We supply rehabilitation aids to a large equipment maker, which reviews our contract and call-off volumes every year.
It needs a pneumatic hand rehabilitation glove for its own pump unit, for people relearning to open and close the left hand.

1. Volume is 20,000 a year and may move at each review. Digits should share pieces, and bought items should have more than one source.
2. It fits a medium left hand: knuckles about 20 mm apart, first finger bones up to 17 x 16 mm, finger ends up to 16 x 12.5 mm, thumb end up to 20 x 15 mm, wrist 160 to 200 mm round.
3. From straight, each long finger closes by at least 160 degrees in all, the little finger by 140 and the thumb by 115, within 3 s. The thumb closes toward the index finger, for a pinch.
4. Each digit moves 0.2 kg at its tip, the finger's own weight included, in closing and in opening.
5. Each digit can be driven alone. The pump unit gives 150 kPa, 80 kPa of vacuum and 5 L/min.
6. Its socket has five ports in a row at 8.5 mm pitch, of 4.2 mm bore, 10 mm deep behind a 1.5 mm lead-in. A 2.5 mm keying hole, 6 mm deep, lies 3.5 mm off the row, midway between the last two ports. A sprung catch needs an edge within 1.5 mm of the plug's front face.
7. Pulling the plug must free the hand.
8. Mass is at most 300 g with its hose, which is at least 0.8 m long. A 20 N tug on the hose must not reach the fingers.
9. No hard part touches the skin. Use is two 20-minute sessions a day for a year, and a worn air part can be changed without a new glove.
10. The maker has cutting, sewing and assembly rooms, and regular suppliers of machined and sheet-metal parts, castings, mouldings in plastic and rubber, foam, webbing, hose and electronics.

# The design

## What a limp finger asks for

The worst lever is a straight middle finger, about 0.105 m from knuckle to tip, measured along the cloth: 0.2 kg x 9.81 x 0.105 m = 0.21 N m. The thumb, at about 0.074 m, needs 0.15 N m. Both directions count, so the actuator must push under pressure and pull under vacuum.

A 6 s cycle gives 200 cycles a session, or about 146,000 a year. The folds will wear first, so they must come off.

## Where the actuator goes, and how it is divided

Knuckles 20 mm apart, with fingers of 17 mm, leave 3 mm between fingers. The actuator therefore stands on the back of the digit. It is a corrugated tube that lengthens above cloth which holds the other side, so the digit curls. The wearer's knuckles are the bearings.

The folds have a crest of 19.5 mm and a root of 11.5 mm. Their mean inside radius is 7.25 mm, so the area is 165 mm² and 150 kPa gives 25 N.

| Option | At the brief's limits | Result |
|---|---|---|
| One span of ten folds | Buckles at a quarter of a five-fold span's pressure, about 28 kPa; a fist takes about 56 kPa | Loses |
| Five-fold sections, blown straight | 52° about a joint 25.6 mm below draws each fold out by 4.7 mm and needs about 29 N | Loses to the 25 N thrust |
| Five-fold sections, blown in a 24° curve | 28° remain to the fist: 2.5 mm a fold, about 8 N | Chosen |

A five-fold span, held at both ends, buckles at 4π² x (1.75 x 4 x 7.25²/2)/20² = 18 N, or 110 kPa. At higher pressure the cloth stretches and the folds open, which stiffens them. At a pitch of about 5.6 mm they should just bear 150 kPa, an estimate to be tested.

Long fingers get three curved sections and a straight one over the end joint. The little finger gets three curved ones, the thumb two and a straight one. That makes 18 sections from two mouldings.

## Torque at each joint

The axis stands 11.5 mm above the cloth's outer face, which leaves 1.75 mm under the crests. With the plies beneath, the lever is 12 to 13.5 mm.

| Long-finger axis | Needed, straight | Peak, N m | Left at full bend, N m |
|---|---|---|---|
| Knuckle | 0.21 | 0.33 | 0.21 |
| Over the first bone | 0.16 | 0.30 | 0.19 |
| Middle joint | 0.11 | 0.32 | 0.20 |
| End joint | 0.06 | 0.30 | 0.20 |

The last column is the peak less the pull of the opened folds. The spring takes 0.124 of the knuckle's 0.334 N m, so the fist shuts at 150 x 0.124/0.334, about 56 kPa. The rest is grip.

In opening, the finger is the strut: 80 kPa x 165 mm² = 13 N, at 25.6 mm, gives 0.34 N m. The folds' resistance may take half of that near straight, which would leave about 0.17, less than the 0.21 N m needed. Before release the curved sections must therefore be blown flatter and shorter, so that they still nest just past straight. Their curve has still to be worked out: 16° would leave the knuckle about 0.25 N m in opening, but only 0.12 at full bend. Shorter sections also move the collars, so the digits' cloth must be laid out anew. The model doesn't have this change yet, and what is then left both ways has to be tested. Straightening uses 10.7 mm of the 12 mm before a curved section nests, so it stops about 3° past straight, on the thumb about 1°.

The straight end sections nest only about 17° past straight, which could overstretch a limp joint. The collars at either end of them therefore carry stops, whose arms reach over the folds and stand 1.8 mm apart. About 34 mm from the wearer's joint, that gap closes at 3° past straight, and the vacuum loads the stops with up to 13 x 23/34 = 9 N. Whether the collars keep the gap on soft cloth has to be tested.

## Holding 25 N on soft cloth

Each digit's cloth is a chain of 1 mm power-stretch panels, because each link must stretch about 6 mm in 24 mm as the finger closes. Panels overlap under the collars and hang on the same studs, so no seam carries the thrust.

A collar's studs of 3.4 mm come up from a backing on the skin side and are solvent-bonded in its legs. End collars also take the bending torque, so they have a third stud 8 mm from the pair, away from the bellows: 0.33 N m / 8 mm = 41 N, under 5 MPa in the stud.

The thumb's base stands on a hollow wedge that tilts its actuator by 55° toward the index finger. Finger bases are 19 to 20 mm apart and fan out, so that the 19.5 mm folds clear each other.

## Air joints that come apart

The bellows' material takes no solvent cement, and a bonded section could not be changed. Each neck therefore has a 10 mm bore stretched over a 10.9 mm ridge, with a narrower lip hooked behind it. Air pulls with 0.15 MPa x 93 mm² = 14 N. The hold is estimated at 40 N, to be tested.

Each channel runs from plug to ribbon hose, union, finger tube and digit. The glove has no valve, so pulling the plug vents all five digits. The narrowest bore is about 1.26 mm, in the plug. At 1 L/min a channel that is 13 m/s, or 0.1 kPa of dynamic pressure.

The plug's 4.1 mm spigots carry O-rings that the ports squeeze by 20%. The catch holds behind its first fin against 10 N of air, and a 2.2 mm key stops it from going in reversed.

A wrist box traps the unions' flanges between ribs. A tug goes through the box and its hook tape into the cuff.

## Pieces and how they are made

| Pieces | Material | Process | What it asks of the shape |
|---|---|---|---|
| Hand panel, straps, tab | Fabric: neoprene laminate, 1.5 to 3 mm | Die-cut | Flat outlines; cuff and long strap have bound edges |
| Digit panels | Fabric: power-stretch laminate, 1 mm | Die-cut | Punched stud holes |
| Loops; pockets | Fabric: stretch cloth, 1 mm | Die-cut; shaped over a form | Turned-in hems |
| Pads | Foam, 1 to 3 mm | Die-cut | Flat outlines |
| Hook and loop patches, box tape | Fabric: hook or loop tape, 1 to 2 mm | Die-cut | Plain rectangles |
| Bellows | LDPE, a soft vinyl-acetate grade of about 30 MPa | Blow moulded | 0.5 mm wall, round crests |
| Collars, stops, backings, barbs, tip plugs, thumb seat, box | ABS, which solvent-bonds | Injection moulded | Draft; side cores for sockets |
| Unions, plug | Acetal | Injection moulded | Parted along the bores, so that ridges come free |

Ordinary LDPE is several times stiffer and would use up the thrust.

Bought: 5 x 3 mm polyurethane tube, the five-tube ribbon, O-rings 2.5 x 1, screws 2.2 x 9.5, binding tape and thread.

## Building and mending

1. Sew the fingers' cloth to the hand panel, bind the cuff, and stud on the thumb's seat and stall.
2. Bond the barbs into the collars and the stops on top, push the bellows on from base to tip in a jig, and leak-test.
3. Lay each actuator on its digit, and bond the backings through the cloth. Glue on the pads.
4. Push the tubes on the unions while the box is open, since their 5.9 mm swollen ends don't pass its 4.6 mm ports. Screw the cover on.
5. Press the box on the cuff, connect tubes and plug, and sew on the long strap.

To change a section, pull its necks off their barbs. A straight end section comes out sideways, under its stops. The box peels off to reach its screws.

## Check against the brief

1. Shared pieces: met; one collar serves 13 places. Second sources: met for standard items; the ribbon still needs one. Volume: 20,000 gloves take 360,000 bellows a year; the moulds' cavities, and their cost at a smaller call-off, have still to be worked out.
2. Fit: met for the digits. Under the pads, finger loops are 19 x 17.7 mm clear for 17 x 16, pockets 18 x 14 mm for 16 x 12.5 and the thumb's 22 x 17 mm for 20 x 15. The cuff, 307 mm long, overlaps across the wrist range of 160 to 200 mm; at 160 mm its outer flap ends near the box, which has to be tried.
3. Bend: met, at 191°, 156° and 135° for 160°, 140° and 115°, on a raised hand; a table stops it. Time: to be tested. Full pressure takes about 0.25 L of free air, which is 3 s at 5 L/min, and a pump slows as pressure rises, so all five digits together would probably miss. The maker has to be asked for the pump's flow at pressure, and whether digits may close in turn; otherwise folds and hose must hold less air. Pinch: to be tested; the thumb must start after the fingers.
4. 0.2 kg closing: met. The knuckle is the tightest: 0.33 N m straight, where it needs 0.21, and 0.21 at full bend, where the curled finger's lever is shorter. Even at the 110 kPa that buckles a five-fold span, it has 0.33 x 110/150 = 0.24 N m when straight. Opening: missed by the sum, with about 0.17 N m at the knuckle where it needs 0.21; the changed sections are to be tested both ways, since they leave less at full bend. It suits a limp hand, not a strongly spastic one. Stops at the end joints: to be tested on the cloth.
5. Separate digits: met; each has its own spigot, tube and bellows, with no branch between them.
6. Socket: met as drawn. Spigots of 4.1 mm, 9 mm long at 8.5 mm pitch, enter the 4.2 mm ports; the key, 2.2 mm and 5 mm long, enters its 2.5 mm hole; the catch's edge is 1.4 mm from the face, within 1.5. With 0.1 mm of play, the moulded pitch has to be measured.
7. Freeing the hand: met in principle; venting time to be tested.
8. Mass: met on an estimated 250 g of 300. Hose: met, about 0.9 m for 0.8. Tug: to be tested at the ribbon's barbs.
9. Skin: met; foam covers every backing. A year's life: to be tested; the folds work at high strain. Changing a section: to be tested.

design.py (build123d, millimetres) builds the pieces and their assembly, and ends with product, the parts list, where each made piece names the folder of its shop programs. Its other words: bodies: what moves as one, the first standing still; joins: how the copies of a body hold; joints: a tree, each at 0 in the pose drawn; springs: their two ends; order: each copy with the way it comes from, and how far; show: about six seconds of the product at work; slings: cloth or cord fast to two bodies; yearly: how many are made in a year; spec: the ratings, loads, sizes and flows of such a product; drives: what moves each axis; tools: tool points with their payload. Part 1 of 2:

FILE: design.py
"""Pneumatic hand rehabilitation glove: left hand, five air channels, lying empty on its palm with the digits at rest."""
import math
from collections import namedtuple
from functools import cache

from build123d import *


# A rolled fold of a cloth pattern: a point on its middle line, the line's direction, the angle (up is positive),
# the inside radius, and the folds that lie beyond it. What lies left of the line is turned.
Fold = namedtuple("Fold", "x y way angle radius then", defaults=[()])
Bellows = namedtuple("Bellows", "folds length angle")
# A digit: its base collar on the pattern of the hand panel, its splay, how far its actuator is rolled to fan it from its neighbours,
# how far its pocket reaches past its last collar, and the greatest bend of each section.
Digit = namedtuple("Digit", "x y splay roll nose most")
# A digit's cloth: its width, its loop's depth, and its pocket's sizes.
Stall = namedtuple("Stall", "width loop_depth pocket_width pocket_depth pocket_length")

# ---------------------------------------------------------------- sizes

DRAFT = 1
CLOTH = 2  # neoprene laminate
PLY = 1  # power-stretch laminate of the digits: it bears twice its length, and a strip of 21 grows by a third at 18 N
LINING = 1  # stretch cloth of the loops and pockets, and loop tape

CREST_D, CREST_R = 19.5, 0.8
ROOT_D, ROOT_R, BELLOWS_WALL = 11.5, 0.3, 0.5  # a fold has 9.5 of wall; the folds nest at a pitch of 1.6 and so end a curved section's opening stroke; a straight one has stops
NECK_D, NECK_L = 11, 3.7  # as blown; the ridge of its barb stretches it by 0.9
LIP_D, LIP_L, LIP_RUN = 9.6, 1.1, 0.5  # a neck's end is blown narrower, and hooks in behind that ridge
# The vented digit lies curled; the sections are blown in that curve instead of taking it from their cloth
SHORT = Bellows(5, 20, 24)
TIP = Bellows(5, 15, 0)  # over the end joint of a long finger
# The thumb ends in this straight section too, so that its pocket has a flat rim all the way back over the end joint

# Collars and their backings
COLLAR_D, COLLAR_L = 16, 9
RIBS, FLUTE_R, FLUTE_DEPTH, RING_DRAFT = 32, 0.5, 0.2, 1.5
AXIS_H = 11.5  # from the cloth to the axis of the bellows
FOOT_W, FOOT_L, FOOT_T = 17.5, 8, 1.5
LEG_T, LEG_H, HEEL_H = 5.6, 6, 5.2
SEAT_D, BOND_PLAY, SLEEVE_BORE, END_WALL, BOSS_PLAY = 13, 0.06, 12.3, 1.5, 0.3
STUD_D, STUD_PITCH, SOCKET_DEPTH = 3.5, 8, 4
STUD_PLAY = 0.1  # a stud is this much thinner than its socket, and the cement fills the gap
HEEL_Y = 8  # an end collar's third stud: the bellows' torque is a push and a pull of 40 N on the studs, 4 MPa
BACKING_W, BACKING_L, BACKING_T, BACKING_R = 16, 8, 1.3, 2.5
BACKING_REACH, BACKING_NOSE = 12, 12  # of an end backing: its length from the pair of studs, and its width there
CUSHION_T = 1  # foam between a backing and the skin
LEAD_IN, NOTCH_R = 0.3, 0.35

# Stops on the collars of a straight section: they meet over its folds when the end joint is 3 degrees past straight
STOP_W, STOP_T, STOP_R, STOP_BACK = 8, 2, 1.5, 4
STOP_SEAT_W, STOP_SEAT_L, STOP_SEAT_H = 7, 6, 0.6  # the seat reaches this far down round the collar's ring
STOP_PLAY, STOP_GAP = 0.6, 1.8  # above the folds, and between two stops at rest

# Nipple, inlet barb and tip plug
NIPPLE_SHANK, NIPPLE_RIDGE, NIPPLE_NOSE, NIPPLE_BORE, NIPPLE_CONE = 9, 10.9, 8.3, 6.8, 1.6  # the barb for a bellows' neck
GATE_SINK = 0.5  # of the flat on a flange's rim, which keeps the gate's stub clear of the collar's seat
CAP_WALL = 1.3
BOSS_D, BOSS_L = 10, 1.2
BARB_L = 10
BARB_ROOT_D, BARB_D, RIDGE_D, RIDGE_L, NOSE_D, BARB_BORE = 3.8, 3.4, 4, 3, 2.9, 1.5  # for a bore of 3, which the ridge stretches by a third

# Air tube, 5 x 3 polyurethane
TUBE_D, TUBE_BORE = 5, 3
SWELL_D, SWELL_RUN = 5.9, 2
RIBBON_PITCH, WEB_T = 5.2, 1.2
TAIL_SHRINK = 0.03  # the split ends are drawn this much thinner than the webbed tubes
CHANNELS = range(-2, 3)

# Wrist box
BOX_W, BOX_L, BOX_H, SEAM_H = 64, 40, 16, 7.5
SHOULDER_R, CORNER_R, EDGE_R = 4, 2.2, 1.2
PORT_PITCH, PORT_H, PORT_D = 9, 10, 4.6
BOX_WALL, RIB_T, INSIDE_R = 1.8, 1, 0.5
SCREW_X, SCREW_Y, SCREW_D, SCREW_L, SCREW_SEAT, POST_FOOT = 25.2, 12, 2.2, 9.5, 4, 5.5
PILOT_D, SCREW_HOLE_D, POST_D, WELL_D, WELL_WALL = 1.8, 2.4, 4.8, 4.8, 1.1
GUIDE_H, GUIDE_W, GUIDE_PLAY, GUIDE_Y = 2, 1.5, 0.2, 5
UNION_D, UNION_T, SADDLE_Y, SADDLE_W = 7.2, 2, 1.7, 46
UNION_NECK = 1.4
TAPE_W, TAPE_L, TAPE_T, TAPE_Y = 38, 28, 1, 5  # hook tape under the box, on a tongue of the cuff

# Plug
PLUG_L, PLUG_T, PLUG_W, PLUG_PITCH = 20, 10, 46, 8.5
FINS, FIN_T, PLUG_WEB, DUCT_D = 6, 1.4, 1.6, 4.6
SPIGOT_D, SPIGOT_L, KEY_D, KEY_L, KEY_Y = 4.1, 9, 2.2, 5, 3.5
# An O-ring 2.5 x 1 lies in a groove behind each spigot's nose. The pump unit's ports of 4.2 squeeze it by 20%, and it fills 3/4 of the groove.
SEAL_BORE, SEAL_CORD, GROOVE_D, GROOVE_W, GROOVE_AT, DUCT_BORE = 2.5, 1, 2.6, 1.3, 3, 1.6

# Digits; the long fingers have a fourth section
# Each bends in one plane, and they fan out so that their actuators clear each other in a fist
DIGITS = {
    "little": Digit(-47, 66, 23.5, 5, 28, (52, 52, 52)),
    "ring": Digit(-32.5, 80, 15.5, 2.5, 16, (52, 52, 52, 35)),
    "middle": Digit(-14, 85.5, 9.5, 0, 21, (52, 52, 52, 35)),
    "index": Digit(6, 84.5, 7, -2, 16, (52, 52, 52, 35)),
    "thumb": Digit(30.5, 65, -32, 0, 14, (50, 50, 35)),
}
FINGERS = [name for name in DIGITS if name != "thumb"]
LONG_FINGERS = [name for name, digit in DIGITS.items() if len(digit.most) == 4]
# Under backing and pad a finger's loop is 19 x 17.7 clear and its pocket 18 x 14; the thumb's are 24 x 20.7 and 22 x 17.
# The thumb's stall takes a thumb of 63 from its knuckle, measured along the bones, and its pocket holds the whole end bone.
FINGER_STALL, THUMB_STALL = Stall(21, 22, 20, 18.5, 33), Stall(26, 25, 24, 21.5, 32)
HEM_X, HEM_NOSE = 6, 3.5  # a pocket's seam allowance is turned in, to this far from the middle and from the nose
LOOP_W, LOOP_GAP, HEM_R = 10, 0.5, 1  # a loop's ends are turned in too, and hang on the studs
LAP = 5  # panels overlap this far to each side of a collar's studs
ROOT_W, ROOT_Y = 18, 5.5
# Left and right edge of each digit's cloth at its second collar
SPREAD = {"little": (14, 10.8), "ring": (10.8, 10.8), "middle": (10.8, 10.5), "index": (10.5, 10.5), "thumb": (10.5, 10.5)}
CREASE_R, RISE_R = 15, 5  # of the cloth at a joint, and where it also climbs a layer
# The webs beside index and ring finger, from their second collars; the thumb's web reaches back under the hand panel
THUMB_WEB = [(28, -5, 0), (32, 1, 0.5), (23, 9, 30), (16, 30, 5), (11.3, 33, 1)]
RING_WEB = [(-11.3, 31, 0.5), (-13, 30, 0.5), (-14.5, 18, 20), (-13, 2, 0)]
WEB_ROOT = [(12, 2, 1), (21, 7, 0)]
LITTLE_WING = (-15.5, 6, 0)  # the little finger's cloth runs out to the side of the hand
LITTLE_FLARE = [(-10.5, 26, 0), (-13.5, 19, 15), (-13.5, 6, 2), (-10.5, 4, 0)]  # and tapers off along its second section
# The thumb's base collar stands on a rigid seat, which is studded through the hand panel and turns it toward the index finger.
THUMB_TILT, SOLE_REACH = 55, 17
SLOPE_X, SOLE_BACK, SOLE_T, SEAT_WALL = 3.8, -8.5, 2.5, 2.5

# Hand panel; outlines are corners (x, y, radius) of the flat pattern
CUFF_AT, CUFF_YAW, CUFF_ROLL = (-35, -41, 24), -12, 16
THUMB_SIDE, LITTLE_SIDE, SHOULDER = 57, -41, 30
TAPE_BULGE, TAPE_LIE, TAPE_REACH, CUFF_REACH, FURROW = 0.9, 0.3, 4, 6, 1.1  # binding tape, and its seam's distance from the tape's edge
HOOK_W, HOOK_L, HOOK_T = 18, 26, 2
PAD_T, COMFORT_T = 3, 2
COMFORT_PAD = [(-46.5, 47.5, 5), (-26, 67, 20), (17, 71.5, 5), (14.5, 92, 3), (-20, 92, 20), (-40, 84, 20), (-59, 65.5, 3)]
CUFF_EDGE = [(-142, 12, 0), (-122, 0, 40), (-100, -4, 60), (-52, -1, 60), (-33, -3, 6), (-25, -16, 9), (23, -16, 9), (30, 0, 12), (48, 16.5, 22),
             (70, 12.5, 30), (90, 18, 30), (104, 18, 30), (124, 10, 30), (165, 10, 0)]
THUMB_FLAP = [(165, 50, 12), (128, 66, 30), (100, 84, 20), (74, 88, 10), (62, 98, 0), (58.5, 96, 0), (54, 84, 0)]
WEB_EDGE = [(47, 69, 5), (36, 69, 2), (33.5, 96, 0)]  # the opening for the thumb
WEB_SEAM = [(33, 105, 0), (26, 104, 20), (15.5, 101, 0)]  # where the hand panel meets the thumb's web
LITTLE_EDGE = [(-63, 64, 0), (-70, 60, 4), (-64, 35, 4), (-55, 32, 0), (-49, 27, 0), (-40.5, 19, 0), (-40.5, 16, 0)]
WRIST_FLAP = [(-57, 16, 2), (-61, 30, 6), (-76, 33, 4), (-80, 50, 6), (-142, 40, 8)]

# Straps
SIDE_STRAP_W, SIDE_STRAP_R, SIDE_STRAP_L = 34, 2.5, (60, 21)
TAB_W, TAB_L, TAB_T, TAB_TUCK = 16, 5.5, 1.5, 3
TAB_TAIL = [(-2, 0, 0), (7, -13, 2), (12, -9, 2)]
STRAP_T = 3
STRAP_EDGE = [(-5.8, 97.5, 4.2), (-4, 61, 40), (6.5, 43, 40), (14, 24, 40), (27.5, 10, 60), (41, -10, 80), (65.5, -52.5, 200), (91.5, -98, 16),
              (123.5, -80.5, 16), (106.5, -39, 200), (86.5, -12, 200), (57, 34, 25), (37, 42, 30), (9.5, 72, 25), (2, 97.5, 4.2)]
TONGUE_W, TONGUE_L, TONGUE_R, TONGUE_FLAT = 32, 84, 14, 16
TONGUE_CREASE, TONGUE_SLOPE, TONGUE_ROLL = 10.5, 22, 10  # its sides slope down from the pad
LOOP_PATCH_W, LOOP_PATCH_L = 30, 20

STITCH_L, BINDING_STITCH_L, THREAD_W, THREAD_H, ZIGZAG_W = 2.4, 3, 0.7, 0.35, 2.2
BAR_TACK, SHORT_SEAM, LONG_SEAM = 3, 7, 12  # stitches

# The ribbon's way: guide points (x, y, z, roll) from the box to the coil, then (x, y) round the coil, where it stands on edge
RIBBON_LEAD = [(-38.5, -72.5, 37, 7), (-46, -80, 31, 34), (-40, -88.5, 17, 104), (-27.5, -93.5, 8.5, 133), (-6, -96.5, 10.5, 150),
               (21, -74.5, 11, 130), (48.5, -51, 12, 116), (70, -37, 13.5, 112)]
RIBBON_SPLIT = 0.3  # where the webs begin, in guide points
RIBBON_COIL = [(96.5, -22.5), (121.5, -10.5), (146, 1.5), (164.5, 25), (157.5, 53), (144, 77), (122, 94.5), (93, 97.5), (67, 87), (55.5, 59), (59.5, 32),
               (69.5, 5.5), (96, -8), (124, -4.5), (147.5, 10.5), (157, 39.5), (144.5, 65.5), (124.5, 85), (96.5, 90.5), (68, 80), (62, 50.5), (68, 24),
               (86.5, 1.5), (116.5, -0.5), (140, 15.5), (153, 41.5), (131.5, 67)]

# ---------------------------------------------------------------- cloth: patterns and folds


def allowance(fold, thickness):
    """The width of cloth that a fold takes."""
    return math.radians(abs(fold.angle)) * (fold.radius + thickness / 2)


def fold_line(fold):
    return Pos(fold.x, fold.y) * Rot(0, 0, fold.way)


def turned(fold, thickness, share=1.0):
    """Carries the flat cloth that lies this share of the way through a fold to its place."""
    width = allowance(fold, thickness)
    centre = thickness + fold.radius if fold.angle > 0 else -fold.radius
    swing = Pos(0, -width / 2, centre) * Rot(fold.angle * share, 0, 0) * Pos(0, width / 2 - width * share, -centre)
    return fold_line(fold) * swing * fold_line(fold).inverse()


def spot(place, x=0.0, y=0.0, z=0.0):
    return (place * Pos(x, y, z)).position


def way(place, x=0.0, y=0.0, z=0.0):
    return spot(place, x, y, z) - place.position


def corner(place, x, y, radius=0):
    """A pattern's corner that is measured from a place on it."""
    return (spot(place, x, y).X, spot(place, x, y).Y, radius)


def crease(far, radius, thickness):
    """The fold that brings flat cloth into the plane of the place far, and where that place lies in the pattern."""
    up = way(far, z=1)
    side = math.copysign(1, up.Y)
    heading = math.degrees(math.atan2(-side * up.X, side * up.Y))
    angle = -side * math.degrees(math.acos(up.Z))
    fold = Fold(0, up.dot(far.position) / up.Y, heading, angle, radius)
    inside = radius if angle < 0 else radius + thickness
    back = inside * math.tan(math.radians(abs(angle)) / 2) - allowance(fold, thickness) / 2
    fold = fold._replace(y=fold.y - back / math.cos(math.radians(heading)))
    return fold, turned(fold, thickness).inverse() * far


def edge_line(corners, close=True):
    """Lines and arcs through corners (x, y, radius)."""
    points, edges, ends = [Vector(c[:2]) for c in corners], [], []
    for k, (point, (*_, radius)) in enumerate(zip(points, corners)):
        back, on = (points[k - 1] - point).normalized(), (points[(k + 1) % len(points)] - point).normalized()
        if not radius or back.get_angle(on) > 178:
            ends.append((point, point))
            continue
        run = radius / math.tan(math.radians(back.get_angle(on)) / 2)
        ends.append((point + back * run, point + on * run))
        edges.append(Edge.make_tangent_arc(ends[-1][0], -back, ends[-1][1]))
    for (_, a), (b, _) in zip(ends, ends[1:] + ends[:close]):
        if (b - a).length > 1e-6:
            edges.append(Edge.make_line(a, b))
    return Wire.combine(edges)[0]


def oblong(width, length, radius):
    return [(sx * width / 2, sy * length / 2, radius) for sx, sy in ((-1, -1), (1, -1), (1, 1), (-1, 1))]


def studs(heel=0):
    """Under a collar: a pair across, and under an end collar a third one behind (-1) or ahead (1)."""
    return [(-STUD_PITCH / 2, 0), (STUD_PITCH / 2, 0), (0, heel * HEEL_Y)][:2 + abs(heel)]


def stud_holes(place, heel=0):
    return [corner(place, *stud)[:2] for stud in studs(heel)]


Pattern = namedtuple("Pattern", "corners thickness folds holes", defaults=[(), ()])


def blank(pattern):
    """The pattern as it leaves the cutting table."""
    with BuildSketch() as sketch:
        add(Face(edge_line(pattern.corners)))
        if pattern.holes:
            with Locations(*pattern.holes):
                Circle(STUD_D / 2, mode=Mode.SUBTRACT)
    return sketch.face()


def parted(face, fold, thickness):
    """The cloth before a fold, in it, and beyond it."""
    width, line = allowance(fold, thickness), fold_line(fold)
    zone = face.intersect(line * Face.make_rect(1000, width)).faces().sort_by_distance(line.position)[0]
    beyond, before = face.cut(zone).faces().sort_by_distance(spot(line, y=width / 2))
    return before, zone, beyond


def rolled(zone, fold, thickness):
    """The cloth in a fold: lofts through its cross lines, from corner to corner of its outline."""
    width, line = allowance(fold, thickness), fold_line(fold)
    flat = line.inverse() * zone

    def rib(share):
        y = width * (share - 0.5) * 0.999999
        a, b = (line * flat.intersect(Edge.make_line((-500, y), (500, y))).edges()[0] @ end for end in (0, 1))
        a, b = sorted((a, b), key=lambda p: p.dot(way(line, x=1)))
        return turned(fold, thickness, share) * Wire.make_polygon([a, b, b + (0, 0, thickness), a + (0, 0, thickness)])

    stops = [0]
    for share in sorted(v.Y / width + 0.5 for v in flat.vertices()):
        if min(share - stops[-1], 1 - share) * width > 0.4:
            stops.append(share)
    lofts = []
    for start, end in zip(stops, stops[1:] + [1]):
        steps = 3 + round(abs(fold.angle) * (end - start) / 12)
        lofts.append(Solid.make_loft([rib(start + (end - start) * k / steps) for k in range(steps + 1)]))
    return lofts


def draped(face, thickness, folds):
    """The parts of a cut blank, each in its place after folding."""
    parts = []
    for fold in folds:
        face, zone, beyond = parted(face, fold, thickness)
        parts += rolled(zone, fold, thickness)
        parts += [turned(fold, thickness) * part for part in draped(beyond, thickness, fold.then)]
    return [Solid.extrude(face, (0, 0, thickness)), *parts]


def cloth(pattern):
    """A piece of cloth: cut flat, punched and folded."""
    first, *rest = draped(blank(pattern), pattern.thickness, pattern.folds)
    with BuildPart() as piece:
        add(first.fuse(*rest, glue=True, tol=1e-3) if rest else first)
    return piece.part


def lying(point, folds, thickness):
    """Carries a point of a pattern through the folds that it lies in or beyond."""
    for fold in folds:
        share = spot(fold_line(fold).inverse(), *point).Y / allowance(fold, thickness) + 0.5
        if share > 0:
            return turned(fold, thickness, min(share, 1)) * lying(point, fold.then, thickness)
    return Location()


def stations(edge, folds, thickness, step):
    """Planes across an edge that has the cloth on its left, each in its place after folding: x into the cloth, y up from its middle."""
    count = round(edge.length / step)
    for k in range(count + 1):
        point, heading = edge @ (k / count), edge % (k / count)
        across = Plane(point + (0, 0, thickness / 2), x_dir=Vector(0, 0, 1).cross(heading), z_dir=heading)
        yield lying(point, folds, thickness) * across.location


def binding(edge, folds, thickness, reach=TAPE_REACH, step=2.5):
    """Tape folded over an edge, with the furrow of its seam."""
    half = thickness / 2
    upper = [(reach, half + TAPE_LIE), (reach - 0.5, half + 0.55), (reach - FURROW, half + TAPE_LIE), (0.3 * reach, half + TAPE_BULGE), (-0.4, half + 0.4)]
    with BuildLine() as section:
        outside = Spline(*upper, (-1, 0), *[(u, -z) for u, z in reversed(upper)])
        Polyline(outside @ 1, (reach, -half), (0, -half), (0, half), (reach, half), outside @ 0)
    with BuildPart() as tape:
        add(Solid.make_loft([place * section.wire() for place in stations(edge, folds, thickness, step)]))
    return tape.part


def binding_seam(edge, folds, thickness, reach=TAPE_REACH, throw=0):
    """The thread in a binding's furrow: it narrows at each needle hole, or with a throw runs in a zigzag."""
    sections = []
    for k, place in enumerate(stations(edge, folds, thickness, BINDING_STITCH_L / 2)):
        size = 1 if throw or k % 2 else 0.5
        cord = Wire.make_polygon([(-size * THREAD_W / 2, 0), (size * THREAD_W / 2, 0), (0, size * THREAD_W)])
        sections.append(place * Pos(reach - FURROW - throw * (k % 2 - 0.25), thickness / 2 + TAPE_LIE + throw / 10) * cord)
    with BuildPart() as thread:
        add(Solid.make_loft(sections, ruled=True), clean=False)
    return thread.part


# ---------------------------------------------------------------- where things lie


def cuff_roll(x, floor):
    """The fold that starts at x on the back of the wrist and lays the cloth flat, this high above the table."""
    side, roll = math.copysign(1, x), math.radians(CUFF_ROLL)
    outer = (CUFF_AT[2] + x * math.sin(roll) - floor) / (1 + math.cos(roll))
    fold = Fold(x, 5 + 20 * (side > 0), -90 * side, -180 - side * CUFF_ROLL, outer - CLOTH)
    return fold._replace(x=x + side * allowance(fold, CLOTH) / 2)


HAND = Pos(CUFF_AT) * Rot(0, 0, CUFF_YAW) * Rot(0, -CUFF_ROLL, 0) * Pos(0, 0, -CLOTH)
LITTLE_ROLL = cuff_roll(LITTLE_SIDE, CLOTH)
THUMB_ROLL = cuff_roll(THUMB_SIDE, 2 * CLOTH + HOOK_T)
KNUCKLE_FOLD = Fold(0, 56.5, 37.5, 41, 12, [Fold(-56.5, 50, 102, -75, 2)])
KNUCKLES = HAND * turned(KNUCKLE_FOLD, CLOTH)
SLOPE = Pos(SLOPE_X, 0, SOLE_T + FOOT_W / 2 * math.sin(math.radians(THUMB_TILT))) * Rot(0, THUMB_TILT, 0)  # the face of the thumb's seat
BOX = HAND * Pos(-1.2, 0.5, CLOTH + TAPE_T)
PLUG = Pos(104, 74, 25.5) * Rot(0, 0, -11) * Rot(-8, 12, 0)
THENAR = (HAND * turned(THUMB_ROLL, CLOTH, -SHOULDER / THUMB_ROLL.angle)
          * Pos(THUMB_SIDE - allowance(THUMB_ROLL, CLOTH) * SHOULDER / THUMB_ROLL.angle, 0, CLOTH))
STRAP = THENAR * Pos(0, 0, TAB_T + TAPE_BULGE)
STRAP_FOLD = Fold(14.5, 49, 212, -4.6, 60)
RAMP = STRAP * turned(STRAP_FOLD, STRAP_T) * Pos(0, 0, STRAP_T)
TONGUE = RAMP * Pos(60.5, -4.2) * Rot(0, 0, 30.5)
SIDE_STRAP = Pos(-95.5, -2, 0) * Rot(0, 0, 10)
STRAP_TAB = THENAR * Pos(1, 93.5) * Rot(0, 0, -40)


def along(bellows, run):
    """The place on a section's axis, this far from its start."""
    if not bellows.angle:
        return Pos(0, run)
    radius = bellows.length / math.radians(bellows.angle)
    return Pos(0, 0, -radius) * Rot(-math.degrees(run / radius), 0, 0) * Pos(0, 0, radius)


def sections(name):
    return (SHORT, SHORT, TIP) if name == "thumb" else (SHORT, SHORT, SHORT, TIP)[:len(DIGITS[name].most)]


def links(name):
    return range(len(sections(name)))


def spans(section):
    """The digits and links that have this kind of section."""
    return [(name, k) for name in DIGITS for k in links(name) if sections(name)[k] == section]


def stall(name):
    return THUMB_STALL if name == "thumb" else FINGER_STALL


def base_on_pattern(name):
    digit = DIGITS[name]
    return Pos(digit.x, digit.y) * Rot(0, 0, digit.splay)


def base_place(name):
    """The outer face of the hand panel, over a digit's studs."""
    return (HAND if name == "thumb" else KNUCKLES) * base_on_pattern(name) * Pos(0, 0, CLOTH)


@cache
def chain(name):
    """The places of a digit's collars and of the bellows between them; all its sections bend in one plane."""
    ground = base_place(name) * SLOPE * Pos(0, 0, PLY) if name == "thumb" else base_place(name)
    collars, bellows = [ground * Pos(0, 0, AXIS_H)], []
    for section in sections(name):
        bellows.append(collars[-1] * Pos(0, COLLAR_L / 2) * Rot(0, 0 if bellows else DIGITS[name].roll, 0))
        collars.append(bellows[-1] * along(section, section.length) * Pos(0, COLLAR_L / 2))
    return collars, bellows


def under(name, k, depth=0):
    """The skin side of one ply under a digit's collar, or this far below it."""
    return chain(name)[0][k] * Pos(0, 0, -AXIS_H - PLY - depth)


def layers(name, k):
    """How deep a link's panel lies at its near and its far collar: every other one passes under its neighbours, and the last ends on top.
    A finger's first begins under the hand panel, the thumb's on its seat."""
    if name == "thumb":
        return PLY * (k % 2), PLY * (k % 2)
    depth = 0 if k % 2 else PLY
    return depth if k else CLOTH, 0 if k == links(name)[-1] else depth


def panel_place(name, k):
    return under(name, k, layers(name, k)[0])


def panel_lie(name, k):
    """The folds of a link's panel, and where its far collar lies in its pattern."""
    near, far = layers(name, k)
    seat = panel_place(name, k).inverse() * under(name, k + 1, far)
    if not sections(name)[k].angle:
        return [], seat
    fold, seat = crease(seat, CREASE_R if near == far else RISE_R, PLY)
    return [fold], seat


def backing_place(name, k):
    """Under the hand panel, under two plies, or at the tip under one; the hems of loop and pocket are clamped with them."""
    if k == 0:
        return base_place(name) * Pos(0, 0, -CLOTH - PLY * (name in FINGERS)) * Rot(0, 0, 180)
    return under(name, k, LINING if k == len(sections(name)) else PLY + LINING * (k == 2))


def ribbon_place(run):
    """The ribbon's section at run (in guide points): z along the ribbon, x toward the thumb's tube."""
    rows = RIBBON_LEAD + [(x, y, 2 * RIBBON_PITCH + TUBE_D / 2, 90) for x, y in RIBBON_COIL]
    k = min(int(run), len(rows) - 4)
    t = run - k
    weights = ((1 - t) ** 3 / 6, (3 * t**3 - 6 * t**2 + 4) / 6, (1 + 3 * t + 3 * t**2 - 3 * t**3) / 6, t**3 / 6)
    rates = (-((1 - t) ** 2), 3 * t**2 - 4 * t, 1 + 2 * t - 3 * t**2, t**2)
    (*point, roll), (*heading, _) = ([sum(w * row[i] for w, row in zip(mix, rows[k:])) for i in range(4)] for mix in (weights, rates))
    return Plane(point, x_dir=Vector(0, 0, 1).cross(Vector(heading)), z_dir=heading).location * Rot(0, 0, roll)


# ---------------------------------------------------------------- patterns
# The strip is cut to lie smooth at rest. On a hand each link gathers 5.5 of slack as the finger straightens, and stretches by 6,
# a quarter of its length, as it closes.


def knuckle_pattern(name):
    (folds, seat), (left, right), half = panel_lie(name, 0), SPREAD[name], COLLAR_L / 2
    root = [(BACKING_NOSE / 2, -BACKING_REACH, 3), (ROOT_W / 2, -2, 0), (ROOT_W / 2, ROOT_Y, 0)]
    right_side = [*THUMB_WEB, (right + 0.2, LAP)] if name == "index" else [(right, -half), (right, LAP)]
    left_side = [(-left, LAP), *RING_WEB * (name == "ring"), (-left, -half)]
    near = [*root[:2], *WEB_ROOT] if name == "index" else root
    far = [corner(seat, *point) for point in right_side + left_side]
    corners = [*near, *far, *[LITTLE_WING] * (name == "little"), *[(-x, y, radius) for x, y, radius in root[::-1]]]
    return Pattern(corners, PLY, folds, stud_holes(Pos(), -1) + stud_holes(seat))


def link_pattern(k, flare=()):
    (folds, seat), side = panel_lie("middle", k), FINGER_STALL.width / 2
    corners = [(-side, -LAP, 1), (side, -LAP, 1), corner(seat, side, LAP, 1), corner(seat, -side, LAP, 1), *flare]
    return Pattern(corners, PLY, folds, stud_holes(Pos()) + stud_holes(seat))


def tip_pattern(name):
    (folds, seat), nose = panel_lie(name, links(name)[-1]), DIGITS[name].nose
    side, tip = stall(name).width / 2, stall(name).pocket_width / 2
    right = [(side, -LAP, 1), (side, LAP, 0), corner(seat, tip, nose - stall(name).pocket_length), corner(seat, tip, nose, tip)]
    corners = [*right, *[(-x, y, radius) for x, y, radius in right[::-1]]]
    return Pattern(corners, PLY, folds, stud_holes(Pos()) + stud_holes(seat, 1))


def loop_pattern(size):
    """Hem, side, the bow under the finger, side and hem."""
    side = size.width / 2
    hem, wall = side - LOOP_GAP / 2 - HEM_R - LINING, size.loop_depth - side - HEM_R - LINING
    edge, bow = Fold(0, 0, 0, -90, HEM_R), Fold(0, 0, 0, -180, side - LINING)
    first = hem + allowance(edge, LINING) / 2
    step = wall + (allowance(edge, LINING) + allowance(bow, LINING)) / 2
    fold = edge._replace(y=first, then=[bow._replace(y=first + step, then=[edge._replace(y=first + 2 * step)])])
    length, eye = 2 * (first + step), (STUD_PITCH - LOOP_GAP) / 2
    return Pattern([(x, y + length / 2, 0) for x, y, _ in oblong(LOOP_W, length, 0)], LINING, [fold], [(0, eye), (0, length - eye)])


def backing_outline(end):
    corners = oblong(BACKING_W, BACKING_L, BACKING_R)
    if end:
        corners[2:] = [(BACKING_W / 2, BACKING_L / 2, BACKING_W), (BACKING_NOSE / 2, BACKING_REACH, BACKING_NOSE / 2),
                       (-BACKING_NOSE / 2, BACKING_REACH, BACKING_NOSE / 2), (-BACKING_W / 2, BACKING_L / 2, BACKING_W)]
    return corners


def digit_root(name):
    """The edge of the hand panel to which a digit's cloth is sewn."""
    return [corner(base_on_pattern(name), side * ROOT_W / 2, ROOT_Y) for side in (1, -1)]


def hand_pattern():
    """Back of the hand, with two flaps that close round the wrist."""
    notch = corner(base_on_pattern("ring"), -ROOT_W / 2 - 1, ROOT_Y - 2)
    fingers = [*digit_root("index"), *digit_root("middle"), *digit_root("ring"), notch, *digit_root("little")]
    corners = [*CUFF_EDGE, *THUMB_FLAP, *WEB_EDGE, *WEB_SEAM, *fingers, *LITTLE_EDGE, *WRIST_FLAP]
    holes = [hole for name in DIGITS for hole in stud_holes(base_on_pattern(name), -1)]
    return Pattern(corners, CLOTH, [LITTLE_ROLL, THUMB_ROLL, KNUCKLE_FOLD], holes)


def side_strap_pattern():
    fold = Fold(0, 0, 90, 180, SIDE_STRAP_R)
    width, side = allowance(fold, CLOTH), SIDE_STRAP_W / 2
    lower, upper = SIDE_STRAP_L
    corners = [(lower, -side, 6), (lower, side, 6), (-width - upper - 8, side, 0), (-width - upper + 2.5, -side, 0)]
    return Pattern(corners, CLOTH, [fold._replace(x=-width / 2)])


def tab_pattern():
    """Carries the long strap's tip; its tail lies on the ball of the thumb, and its end is turned under."""
    fold, side = Fold(0, 0, 0, -180, TAB_T), TAB_W / 2
    width = allowance(fold, TAB_T)
    corners = [(-side, 2, 0), *TAB_TAIL, (side, -1, 0), (side, TAB_L + width + TAB_TUCK, 1), (-side, TAB_L + width + TAB_TUCK, 1)]
    return Pattern(corners, TAB_T, [fold._replace(y=TAB_L + width / 2)])


def strap_pattern():
    return Pattern(STRAP_EDGE, STRAP_T, [STRAP_FOLD])


def tongue_pattern():
    corners = [(x, y, TONGUE_R * (y > 0)) for x, y, _ in oblong(TONGUE_W, TONGUE_L, 0)]
    return Pattern(corners, CLOTH, [Fold(side * TONGUE_CREASE, 0, -90 * side, -TONGUE_SLOPE, TONGUE_ROLL) for side in (-1, 1)])


PATTERNS = {
    "hand_panel": hand_pattern(),
    **{f"{name}_knuckle_panel": knuckle_pattern(name) for name in DIGITS},
    "middle_panel": link_pattern(1),
    "little_middle_panel": link_pattern(1, LITTLE_FLARE),
    "joint_panel": link_pattern(2),
    "finger_tip_panel": tip_pattern("index"),
    **{f"{name}_tip_panel": tip_pattern(name) for name in ("little", "middle", "thumb")},
    "finger_loop": loop_pattern(FINGER_STALL),
    "thumb_loop": loop_pattern(THUMB_STALL),
    "anchor_pad": Pattern(backing_outline(False), CUSHION_T),
    "end_pad": Pattern(backing_outline(True), CUSHION_T),
    "side_strap": side_strap_pattern(),
    "strap_tab": tab_pattern(),
    "long_strap": strap_pattern(),
    "strap_tongue": tongue_pattern(),
    "strap_pad": Pattern(oblong(TONGUE_FLAT, TONGUE_L - 10, 4), PAD_T),
    "loop_patch": Pattern(oblong(LOOP_PATCH_W, LOOP_PATCH_L, 1), LINING),
    "hook_patch": Pattern(oblong(HOOK_W, HOOK_L, 2), HOOK_T),
    "comfort_pad": Pattern(COMFORT_PAD, COMFORT_T),
    "box_tape": Pattern(oblong(TAPE_W, TAPE_L, 2), TAPE_T),
}

# ---------------------------------------------------------------- cloth pieces


def make_hand_panel():
    return cloth(PATTERNS["hand_panel"])


def make_little_knuckle_panel():
    return cloth(PATTERNS["little_knuckle_panel"])


def make_ring_knuckle_panel():
    return cloth(PATTERNS["ring_knuckle_panel"])


def make_middle_knuckle_panel():
    return cloth(PATTERNS["middle_knuckle_panel"])


def make_index_knuckle_panel():
    return cloth(PATTERNS["index_knuckle_panel"])


def make_thumb_knuckle_panel():
    return cloth(PATTERNS["thumb_knuckle_panel"])


def make_middle_panel():
    return cloth(PATTERNS["middle_panel"])


def make_little_middle_panel():
    return cloth(PATTERNS["little_middle_panel"])


def make_joint_panel():
    return cloth(PATTERNS["joint_panel"])


def make_finger_tip_panel():
    return cloth(PATTERNS["finger_tip_panel"])


def make_middle_tip_panel():
    return cloth(PATTERNS["middle_tip_panel"])


def make_little_tip_panel():
    return cloth(PATTERNS["little_tip_panel"])


def make_thumb_tip_panel():
    return cloth(PATTERNS["thumb_tip_panel"])


def make_finger_loop():
    return cloth(PATTERNS["finger_loop"])


def make_thumb_loop():
    return cloth(PATTERNS["thumb_loop"])


def make_anchor_pad():
    return cloth(PATTERNS["anchor_pad"])


def make_end_pad():
    return cloth(PATTERNS["end_pad"])


def make_side_strap():
    return cloth(PATTERNS["side_strap"])


def make_strap_tab():
    return cloth(PATTERNS["strap_tab"])


def make_long_strap():
    return cloth(PATTERNS["long_strap"])


def make_strap_tongue():
    return cloth(PATTERNS["strap_tongue"])


def make_strap_pad():
    return cloth(PATTERNS["strap_pad"])


def make_loop_patch():
    return cloth(PATTERNS["loop_patch"])


def make_hook_patch():
    return cloth(PATTERNS["hook_patch"])


def make_comfort_pad():
    return cloth(PATTERNS["comfort_pad"])


def make_box_tape():
    return cloth(PATTERNS["box_tape"])


def pocket_body(size, inset=0.0, longer=0.0):
    """A trough along y with a round nose; the tip of the nose is the origin, and the rim lies in z = 0."""
    side, depth = size.pocket_width / 2 - inset, size.pocket_depth - inset
    with BuildPart() as body:
        with BuildSketch(Plane.XZ.offset(size.pocket_depth)) as section:
            with BuildLine():
                Polyline((side, depth - side), (side, 0), (-side, 0), (-side, depth - side))
                ThreePointArc((-side, depth - side), (0, depth), (side, depth - side))
            make_face()
        revolve(section.sketch, Axis((0, -size.pocket_depth, 0), (-1, 0, 0)), 90)
        extrude(section.sketch, size.pocket_length - size.pocket_depth + longer)
    return body.part


def pocket_room(size, longer):
    """The room for the fingertip, and the gap between the hems."""
    with BuildPart() as room:
        add(pocket_body(size, LINING, longer))
        split(bisect_by=Plane.XY.offset(LINING))
        with BuildSketch(Plane.XY.offset(LINING)):
            with Locations((0, -HEM_NOSE - HEM_X)):
                Circle(HEM_X)
                Rectangle(2 * HEM_X, size.pocket_length - HEM_NOSE - HEM_X + longer, align=(Align.CENTER, Align.MAX))
        extrude(amount=-LINING - longer)
    return room.part


def pocket(size):
    """It reaches back over the end joint; the fingertip bears on its nose when the vacuum opens the hand."""
    with BuildPart() as cup:
        add(pocket_body(size))
        add(pocket_room(size, 1), mode=Mode.SUBTRACT)
    return cup.part


def make_fingertip_pocket():
    return pocket(FINGER_STALL)


def make_thumb_pocket():
    return pocket(THUMB_STALL)


def cuff_edge():
    return edge_line(CUFF_EDGE, False), [LITTLE_ROLL, THUMB_ROLL], CLOTH, CUFF_REACH


def strap_edge():
    (ax, ay, _), (bx, by, _) = STRAP_EDGE[7:9]
    ends = [(ax + (bx - ax) * share, ay + (by - ay) * share, 0) for share in (0.51, 0.49)]
    return edge_line([ends[0], *STRAP_EDGE[8:], *STRAP_EDGE[:8], ends[1]], False), [STRAP_FOLD], STRAP_T


def tongue_edge():
    side, end = TONGUE_W / 2, TONGUE_L / 2
    edge = edge_line([(side, end - TONGUE_R, 0), (side, end, TONGUE_R), (-side, end, TONGUE_R), (-side, end - 2 * TONGUE_R, 0)], False)
    return edge, PATTERNS["strap_tongue"].folds, CLOTH


def make_cuff_binding():
    return binding(*cuff_edge())


def make_cuff_seam():
    return binding_seam(*cuff_edge(), throw=ZIGZAG_W)


def make_strap_binding():
    return binding(*strap_edge())


def make_strap_seam():
    return binding_seam(*strap_edge())


def make_tongue_binding():
    return binding(*tongue_edge())


def make_tongue_seam():
    return binding_seam(*tongue_edge())


def stitches(points):
    """Thread that lies on the cloth from one needle hole to the next."""
    with BuildPart() as thread:
        with BuildSketch():
            for a, b in zip(points, points[1:]):
                with Locations((a + b) / 2):
                    SlotCenterToCenter((b - a).length - 1.2 * THREAD_W, THREAD_W, math.degrees(math.atan2((b - a).Y, (b - a).X)))
                    SlotCenterToCenter((b - a).length, THREAD_W / 2, math.degrees(math.atan2((b - a).Y, (b - a).X)))
        extrude(amount=THREAD_H)
    return thread.part


def straight_seam(count):
    return stitches([Vector((k - count / 2) * STITCH_L, 0) for k in range(count + 1)])


def make_bar_tack():
    return straight_seam(BAR_TACK)


def make_short_seam():
    return straight_seam(SHORT_SEAM)


def make_long_seam():
    return straight_seam(LONG_SEAM)


def make_zigzag_seam():
    edge = Pos(0, -ZIGZAG_W / 4) * edge_line(WEB_SEAM, False)
    count = round(2 * edge.length / STITCH_L)
    return stitches([edge @ (k / count) + Vector(0, 0, 1).cross(edge % (k / count)) * (-1) ** k * ZIGZAG_W / 2 for k in range(count + 1)])


# ---------------------------------------------------------------- actuators


def neck_line(inset, longer, sign):
    """The outline (radius, y) of a neck, from the end of its lip to the first fold."""
    lip, neck, step = LIP_D / 2 - inset, NECK_D / 2 - inset, NECK_L - LIP_L - inset * math.tan(math.atan2(NECK_D - LIP_D, 2 * LIP_RUN) / 2)
    corners = [(lip, NECK_L + longer, 0), (lip, step, ROOT_R + inset), (neck, step - LIP_RUN, CREST_R - inset), (neck, 0, 0)]
    return edge_line([(radius, sign * y, corner_r) for radius, y, corner_r in corners], False)


def bellows_body(bellows, hollow=False, longer=(0, 0)):
    """All within the outer skin of a section, or the air in it: round crests and roots, straight flanks between, and a neck at each end."""
    inset, pitch, last = BELLOWS_WALL * hollow, bellows.length / bellows.folds, 2 * bellows.folds
    rise = (CREST_D - ROOT_D) / 2 - CREST_R - ROOT_R
    flank = math.atan2(rise, pitch / 2) + math.asin((CREST_R + ROOT_R) / math.hypot(rise, pitch / 2))
    start, end = along(bellows, 0), along(bellows, bellows.length)
    rings = []
    for k in range(last + 1):
        root = ROOT_D if 0 < k < last else NECK_D
        centre, radius = (CREST_D / 2 - CREST_R, CREST_R - inset) if k % 2 else (root / 2 + ROOT_R, -ROOT_R - inset)
        low, high = -flank * (k > 0), flank * (k < last)
        rings.append((along(bellows, k * pitch / 2), [(abs(radius) * math.sin(a), centre + radius * math.cos(a)) for a in (low, (low + high) / 2, high)]))
    rim = lambda place, y, radius: place * Edge.make_circle(radius, Plane((0, y, 0), x_dir=(0, 0, -1), z_dir=(0, 1, 0)))
    faces = []
    for place, more, sign in zip((start, end), longer, (-1, 1)):
        faces.append(Face(Wire(rim(place, sign * (NECK_L + more), LIP_D / 2 - inset))))
        faces += [place * Face.revolve(Rot(0, 90, 0) * edge, 360, Axis.Y) for edge in neck_line(inset, more, sign).edges()]
    for place, profile in rings:
        faces.append(place * Face.revolve(Edge.make_three_point_arc(*[(0, y, -radius) for y, radius in profile]), 360, Axis.Y))
    for (a, before), (b, after) in zip(rings, rings[1:]):
        faces.append(Face.make_surface_from_curves(rim(a, *before[-1]), rim(b, *after[0])))
    with BuildPart() as body:
        add(Solid(Shell(faces)))
    return body.part


def neck_end(bellows):
    return along(bellows, bellows.length) * Pos(0, NECK_L)


def bellows_section(bellows):
    with BuildPart() as section:
        add(bellows_body(bellows))
        add(bellows_body(bellows, True, (1, 1)), mode=Mode.SUBTRACT)
    return section.part


def make_short_bellows():
    return bellows_section(SHORT)


def make_tip_bellows():
    return bellows_section(TIP)


def lean(length, angle=DRAFT):
    return length * math.tan(math.radians(angle))


def half_section(points):
    """A section (radius, y) to revolve about y; a third number rounds that corner."""
    with BuildSketch() as sketch:
        add(Face(edge_line([(*point, 0)[:3] for point in points])))
    return sketch.sketch


def stud_socket():
    """The bore for a stud as (radius, y), from the sole of a collar's foot upward."""
    side = STUD_D / 2
    return [(side + LEAD_IN, 0), (side, LEAD_IN), (side - lean(SOCKET_DEPTH, DRAFT / 2), SOCKET_DEPTH)]


def socket_places(heel=0):
    return [Pos(x, y, -AXIS_H) * Rot(90, 0, 0) for x, y in studs(heel)]


FLANGE_Y = COLLAR_L / 2 - NECK_L


def collar_seat(end):
    """From the +y face down to a shoulder: the seat in which a nipple, or in an end collar a cap, is solvent-bonded."""
    face, bore, shoulder = COLLAR_L / 2, (SEAT_D + BOND_PLAY) / 2, END_WALL - COLLAR_L / 2 if end else -FLANGE_Y
    return [(bore, shoulder), (bore + lean(face - shoulder, DRAFT / 2), face - LEAD_IN), (bore + LEAD_IN, face)]


def collar_bore(end):
    """Behind the shoulder it is a sleeve round a bellows' neck, or in an end collar a hole for the cap's boss."""
    face, bore, seat = COLLAR_L / 2, (BOSS_D + BOSS_PLAY if end else SLEEVE_BORE) / 2, collar_seat(end)
    shoulder = seat[0][1]
    return [(bore + LEAD_IN, -face), (bore + lean(face + shoulder, DRAFT / 2), LEAD_IN - face), (bore, shoulder), *seat]


def bore_room(outline):
    """What lies within an outline (radius, y)."""
    with BuildPart() as room:
        revolve(half_section([(0, outline[0][1]), *outline, (0, outline[-1][1])]), Axis.Y)
    return room.part


def heel_relief():
    """The gap between an end collar's legs runs on into its heel."""
    with BuildPart() as relief:
        with BuildSketch(Plane.XZ):
            with Locations((0, FOOT_T - AXIS_H)):
                Rectangle(STUD_PITCH - LEG_T, AXIS_H - FOOT_T - COLLAR_D / 2, align=(Align.CENTER, Align.MIN))
        extrude(amount=HEEL_Y - LEG_T / 2, taper=DRAFT)
    return relief.part


def collar_body(heel):
    """A ribbed ring on two legs and a foot; a backing's studs are bonded into the legs."""
    with BuildPart() as collar:
        with BuildSketch(Plane.XZ):
            Circle(COLLAR_D / 2)
            with PolarLocations(COLLAR_D / 2 + FLUTE_R - FLUTE_DEPTH, RIBS):
                Circle(FLUTE_R, mode=Mode.SUBTRACT)
        extrude(amount=COLLAR_L / 2, both=True, taper=RING_DRAFT)
        with BuildSketch(Plane.XZ) as foot:
            with Locations((0, -AXIS_H)):
                Rectangle(FOOT_W, FOOT_T, align=(Align.CENTER, Align.MIN))
            with Locations(*[(x, FOOT_T - AXIS_H) for x, _ in studs()]):
                Rectangle(LEG_T, LEG_H, align=(Align.CENTER, Align.MIN))
            fillet(foot.vertices().group_by(Axis.Y)[1].sort_by(Axis.X)[1:-1], NOTCH_R)
        extrude(amount=FOOT_L / 2, both=True, taper=DRAFT)
        if heel:
            with BuildSketch(Plane.XZ):
                with Locations((0, -AXIS_H)):
                    Rectangle(LEG_T + 2 * lean(HEEL_Y), HEEL_H, align=(Align.CENTER, Align.MIN))
            extrude(amount=HEEL_Y + LEG_T / 2, taper=DRAFT)
            add(heel_relief(), mode=Mode.SUBTRACT)
        add(bore_room(collar_bore(heel)), mode=Mode.SUBTRACT)
        with Locations(*socket_places(heel)):
            add(bore_room(stud_socket()), mode=Mode.SUBTRACT)
    return collar.part


def make_collar():
    return collar_body(0)


def make_end_collar():
    """A digit's first and last collar; its heel passes the bellows' torque to the end backing. Its cap goes in from the other side."""
    return collar_body(-1)


def make_opening_stop():
    """Solvent-bonded on a collar's ring. Its arm reaches over half of a straight section's folds, and meets the arm of the next collar's stop."""
    root, reach = CREST_D / 2 + STOP_PLAY, (COLLAR_L + TIP.length - STOP_GAP) / 2
    with BuildPart() as stop:
        with BuildSketch(Plane.XY.offset(root)) as arm:
            with Locations((0, reach)):
                Rectangle(STOP_W, reach + STOP_BACK, align=(Align.CENTER, Align.MAX))
            fillet(arm.vertices(), STOP_R)
        extrude(amount=STOP_T, taper=DRAFT)
        fillet(stop.edges().group_by(Axis.Z)[-1], INSIDE_R)
        with BuildSketch(Plane.XY.offset(root)):
            Rectangle(STOP_SEAT_W, STOP_SEAT_L)
        extrude(amount=COLLAR_D / 2 - STOP_SEAT_H - root, taper=DRAFT)
        Cylinder((COLLAR_D + BOND_PLAY) / 2, COLLAR_L, rotation=(90, 0, 0), mode=Mode.SUBTRACT)
    return stop.part


def stud(cloth_t):
    """Along y; it passes through this much cloth, or a ply more, and is solvent-bonded in its socket."""
    side, height = (STUD_D - STUD_PLAY) / 2, cloth_t + SOCKET_DEPTH
    top = side - lean(height, DRAFT / 2)
    return bore_room([(side + 2 * NOTCH_R, -LEAD_IN), (side + 2 * NOTCH_R, 0), (side, 0, NOTCH_R), (top, height - LEAD_IN), (top - LEAD_IN, height)])


def backing(end):
    """Lies on the skin side of the cloth."""
    with BuildPart() as plate:
        with BuildSketch():
            add(Face(edge_line(backing_outline(end))))
        extrude(amount=-BACKING_T, taper=DRAFT)
        fillet(plate.edges().group_by(Axis.Z)[0], BACKING_T / 4)
        with Locations(*studs(int(end))):
            add(stud(2 * PLY), rotation=(90, 0, 0))
    return plate.part


def make_anchor_backing():
    return backing(False)

def make_end_backing():
    """Under a digit's first and last collar; through its pad it bears on the hand and on the fingertip."""
    return backing(True)


def make_thumb_seat():
    """A hollow wedge. An end backing's studs are bonded into its sole. The root of the thumb's strip is glued on its slope;
    its three studs pass through that and are bonded into the legs and the heel of the base collar."""
    (toe, _), (ridge, top) = [(edge.X, edge.Z) for edge in (spot(SLOPE, side * FOOT_W / 2) for side in (1, -1))]
    with BuildSketch() as wedge:
        add(Face(edge_line([(SOLE_BACK, 0, 0), (toe, 0, 0), (toe, SOLE_T, 0), (ridge, top, INSIDE_R), (SOLE_BACK, SOLE_T, INSIDE_R)])))
    with BuildSketch() as hollow:
        floor = SOLE_T - SEAT_WALL
        Polygon(*[(ridge + (x - ridge) * (top - floor) / (top - SOLE_T), floor) for x in (SOLE_BACK, toe)], (ridge, top), align=None)
        offset(amount=-SEAT_WALL)
        fillet(hollow.vertices(), INSIDE_R)
    with BuildPart() as seat:
        for length in (BACKING_REACH, -FOOT_L / 2):
            extrude(Plane.XZ * wedge.sketch, amount=length, taper=DRAFT / 2)
        with BuildSketch(Plane.XZ):  # the sole reaches out under the collar, which overhangs it
            with Locations((toe - SOLE_T, 0)):
                Rectangle(SOLE_REACH - toe + SOLE_T, FOOT_T, align=(Align.MIN, Align.MIN))
        extrude(amount=FOOT_L / 2, both=True, taper=DRAFT / 2)
        for length in (BACKING_REACH, -FOOT_L / 2):
            extrude(Plane.XZ * hollow.sketch, amount=length, taper=-DRAFT / 2, mode=Mode.SUBTRACT)
        with Locations(*studs(-1)):
            add(bore_room(stud_socket()), rotation=(90, 0, 0), mode=Mode.SUBTRACT)
        with Locations(*[SLOPE * Pos(*at) for at in studs(-1)]):
            add(stud(PLY), rotation=(90, 0, 0))
    return seat.part


def barb(root, sign=1):
    """The outline (radius, y) of a barb for 5 x 3 tube, from its root to its nose."""
    return [(d / 2, root + sign * y) for d, y in ((BARB_ROOT_D, 0), (BARB_D, BARB_L - RIDGE_L), (RIDGE_D, BARB_L - RIDGE_L), (NOSE_D, BARB_L))]


def neck_barb():
    """The outline (radius, y) from a flange's face to the nose, with y = 0 in the middle of the collar.
    A bellows' neck is pushed over it, wetted with alcohol; it seals on the ridge."""
    nose, ridge = COLLAR_L / 2, COLLAR_L / 2 - NIPPLE_CONE
    return [(SEAT_D / 2, FLANGE_Y - lean(SEAT_D - NIPPLE_SHANK, 2)), (NIPPLE_SHANK / 2, FLANGE_Y), (NIPPLE_SHANK / 2, ridge - LEAD_IN / 3),
            (NIPPLE_RIDGE / 2, ridge), (NIPPLE_NOSE / 2, nose)]


def nipple_bore():
    return [(NIPPLE_BORE / 2, COLLAR_L / 2), (NIPPLE_BORE / 2 - lean(COLLAR_L / 2, DRAFT / 2), 0)]


GATE_FLAT = Plane.XY.offset(SEAT_D / 2 - GATE_SINK)


def make_nipple():
    """Carries the air through a collar, from one section to the next."""
    with BuildPart() as nipple:
        revolve(half_section([(SEAT_D / 2, 0), *neck_barb(), *nipple_bore()]), Axis.Y)
        mirror(about=Plane.XZ)
        split(bisect_by=GATE_FLAT, keep=Keep.BOTTOM)
    return nipple.part


CAP_FLOOR = CAP_WALL - COLLAR_L / 2 - BOSS_L


def cap_hollow():
    """From the nose of a cap to its floor."""
    return [(NIPPLE_BORE / 2, COLLAR_L / 2), (NIPPLE_BORE / 2 - lean(COLLAR_L, 2), CAP_FLOOR, NOTCH_R)]


def cap_outline():
    """What shuts an end collar, from its boss to its floor. The air presses it on the collar's shoulder."""
    body, boss, shoulder = SEAT_D / 2, BOSS_D / 2, END_WALL - COLLAR_L / 2
    return [(boss, lean(boss, 2) - BOSS_L - COLLAR_L / 2), (boss, shoulder), (body - LEAD_IN, shoulder + lean(body - boss, 2)), (body, shoulder + LEAD_IN),
            *neck_barb(), *cap_hollow()]


def inlet_bore():
    return [(BARB_BORE / 2, CAP_FLOOR), (BARB_BORE / 2 - lean(BARB_L + CAP_WALL, DRAFT / 2), CAP_FLOOR - CAP_WALL - BARB_L)]


def make_inlet_barb():
    root, *rest = barb(CAP_FLOOR - CAP_WALL, -1)
    with BuildPart() as inlet:
        revolve(half_section([*cap_outline(), *inlet_bore(), *rest[::-1], (*root, NOTCH_R)]), Axis.Y)
        split(bisect_by=GATE_FLAT, keep=Keep.BOTTOM)
    return inlet.part


def make_tip_plug():
    with BuildPart() as plug:
        revolve(half_section([*cap_outline(), (0, CAP_FLOOR), (0, CAP_FLOOR - CAP_WALL)]), Axis.Y)
        split(bisect_by=GATE_FLAT, keep=Keep.BOTTOM)
    return plug.part


# ---------------------------------------------------------------- wrist box

SCREWS = [(sx * SCREW_X, sy * SCREW_Y) for sx in (-1, 1) for sy in (-1, 1)]
PORTS = [k * PORT_PITCH for k in CHANNELS]
UNION_ROOT = UNION_T / 2 + UNION_NECK
UPRIGHT = (Align.CENTER, Align.CENTER, Align.MIN)


def box_body(top, inset=0.0):
    """The outside of the cover (top) or of the base, or with an inset the room in it."""
    height = (BOX_H - SEAM_H if top else SEAM_H) - inset
    with BuildPart() as body:
        with BuildSketch(Plane.XY.offset(SEAM_H)):
            Rectangle(BOX_W - 2 * inset, BOX_L - 2 * inset)
        extrude(amount=height if top else -height, taper=DRAFT)
        fillet(body.edges().group_by(Axis.Z)[-top].filter_by(Axis.Y), max((SHOULDER_R if top else CORNER_R) - inset, 2 * INSIDE_R))
        ends = [edge for k in (0, -1) for edge in body.faces().sort_by(Axis.Y)[k].edges()]
        fillet([edge for edge in ends if abs(edge.center().Z - SEAM_H) > 0.1], INSIDE_R if inset else EDGE_R)
    return body.part


def saddle_ribs(start, end):
    """Two ribs across the box, notched for the unions' necks; the unions' flanges lie between them."""
    with BuildPart() as ribs:
        with BuildSketch(Plane.XY.offset(start)):
            with Locations((0, -SADDLE_Y), (0, SADDLE_Y)):
                Rectangle(SADDLE_W, RIB_T + 2 * lean(abs(end - start), DRAFT / 2))
        extrude(amount=end - start, taper=DRAFT / 2)
        with Locations(*[(x, 0, PORT_H) for x in PORTS]):
            Cylinder(BARB_ROOT_D / 2 + 0.15, BOX_L, rotation=(90, 0, 0), mode=Mode.SUBTRACT)
    return ribs.part


def roots(part, z):
    """The edges at which ribs and posts stand free on a floor."""
    floor = part.faces().filter_by(Plane.XY).filter_by_position(Axis.Z, z - 0.01, z + 0.01).sort_by(SortBy.AREA)[-1]
    return [edge for wire in floor.inner_wires() for edge in wire.edges()]


def box_ports():
    """The notches in the cover that pinch the tubes."""
    with BuildPart() as ports:
        with BuildSketch(Plane.XZ):
            with Locations(*[(x, PORT_H) for x in PORTS]):
                Circle(PORT_D / 2)
                with Locations((0, (SEAM_H - PORT_H) / 2)):
                    Trapezoid(PORT_D + 2 * lean(PORT_H - SEAM_H, 3), PORT_H - SEAM_H, 87)
        extrude(amount=BOX_L, both=True)
    return ports.part


def make_box_cover():
    ceiling = BOX_H - BOX_WALL
    with BuildPart() as cover:
        add(box_body(True))
        add(box_body(True, BOX_WALL), mode=Mode.SUBTRACT)
        add(box_ports(), mode=Mode.SUBTRACT)
        add(saddle_ribs(ceiling, PORT_H))
        with BuildSketch(Plane.XY.offset(ceiling)):  # screw posts
            with Locations(*SCREWS):
                Circle(POST_D / 2)
        extrude(amount=POST_FOOT - ceiling, taper=DRAFT)
        fillet(roots(cover, ceiling), RIB_T / 4)
        with Locations(*[(x, y, POST_FOOT) for x, y in SCREWS]):
            Cone(PILOT_D / 2, PILOT_D / 2 - lean(ceiling - POST_FOOT, 0.6), ceiling - POST_FOOT, align=UPRIGHT, mode=Mode.SUBTRACT)
            Cone(PILOT_D / 2 + LEAD_IN, PILOT_D / 2 - LEAD_IN, 2 * LEAD_IN, align=UPRIGHT, mode=Mode.SUBTRACT)
    return cover.part


def screw_wells():
    """Room for the screws' heads, from below."""
    with BuildPart() as wells:
        with Locations(*SCREWS):
            Cone(WELL_D / 2 + lean(SCREW_SEAT), WELL_D / 2, SCREW_SEAT, align=UPRIGHT)
    return wells.part


def make_box_base():
    wall = BOX_W / 2 - BOX_WALL
    with BuildPart() as base:
        add(box_body(False))
        add(box_body(False, BOX_WALL), mode=Mode.SUBTRACT)
        add(saddle_ribs(BOX_WALL, PORT_H))
        with BuildSketch(Plane.XY.offset(BOX_WALL)):
            with Locations(*SCREWS):
                Circle(WELL_D / 2 + WELL_WALL + lean(POST_FOOT))
        extrude(amount=POST_FOOT - BOX_WALL, taper=DRAFT)
        fillet(roots(base, BOX_WALL), RIB_T / 4)
        add(screw_wells(), mode=Mode.SUBTRACT)
        with Locations(*[(x, y, POST_FOOT) for x, y in SCREWS]):
            Hole(SCREW_HOLE_D / 2)
        with BuildSketch(Plane.XZ, mode=Mode.PRIVATE) as guide:  # ribs that lead the cover home
            Polygon((wall + RIB_T / 2, BOX_WALL / 2), (wall + RIB_T / 2, SEAM_H), (wall - GUIDE_PLAY, SEAM_H), (wall - GUIDE_PLAY - 2 * LEAD_IN, SEAM_H + GUIDE_H),
                    (wall - GUIDE_W - LEAD_IN, SEAM_H + GUIDE_H), (wall - GUIDE_W - 2 * LEAD_IN, BOX_WALL / 2), align=None)
        with Locations(*[Rot(0, 0, turn) * Pos(0, side * GUIDE_Y) for turn in (0, 180) for side in (-1, 1)]):
            add(extrude(guide.sketch, amount=RIB_T / 2, both=True, mode=Mode.PRIVATE))
    return base.part


def union_bore():
    return [(BARB_BORE / 2 - lean(UNION_ROOT + BARB_L, DRAFT / 2), 0), (BARB_BORE / 2, UNION_ROOT + BARB_L)]


def make_union():
    waist, mouth = union_bore()
    with BuildPart() as union:
        revolve(half_section([waist, (UNION_D / 2, 0), (UNION_D / 2, UNION_T / 2 - lean(UNION_D, 2)), (BARB_ROOT_D / 2, UNION_T / 2), *barb(UNION_ROOT), mouth]), Axis.Y)
        mirror(about=Plane.XZ)
    return union.part


def make_box_screw():
    """ST2.2 x 9.5 pan head, thread-forming."""
    with BuildPart() as screw:
        with BuildSketch(Plane.XZ):
            Polygon((0, 1.8), (1.4, 1.8), (2.1, 1), (2.1, 0), (SCREW_D / 2, 0), (SCREW_D / 2, 1.8 - SCREW_L), (0.2, -SCREW_L), (0, -SCREW_L), align=None)
        revolve()
    return screw.part


# ---------------------------------------------------------------- plug and hoses

DUCTS = [k * PLUG_PITCH for k in CHANNELS]


def on_duct(z):
    """Lays a piece that is turned about y along one of the plug's ducts."""
    return Pos(0, 0, z) * Rot(0, 0, -90)


def duct_bores():
    """The bore from the spigot's end and the bore from the barb's, each as (radius, x) of its outer and its inner end."""
    front, rear = -PLUG_L / 2 - SPIGOT_L, PLUG_L / 2 + BARB_L
    middle = (front + rear) / 2
    return [[(DUCT_BORE / 2, end), (DUCT_BORE / 2 - lean(abs(end - middle), DRAFT / 2), middle)] for end in (front, rear)]
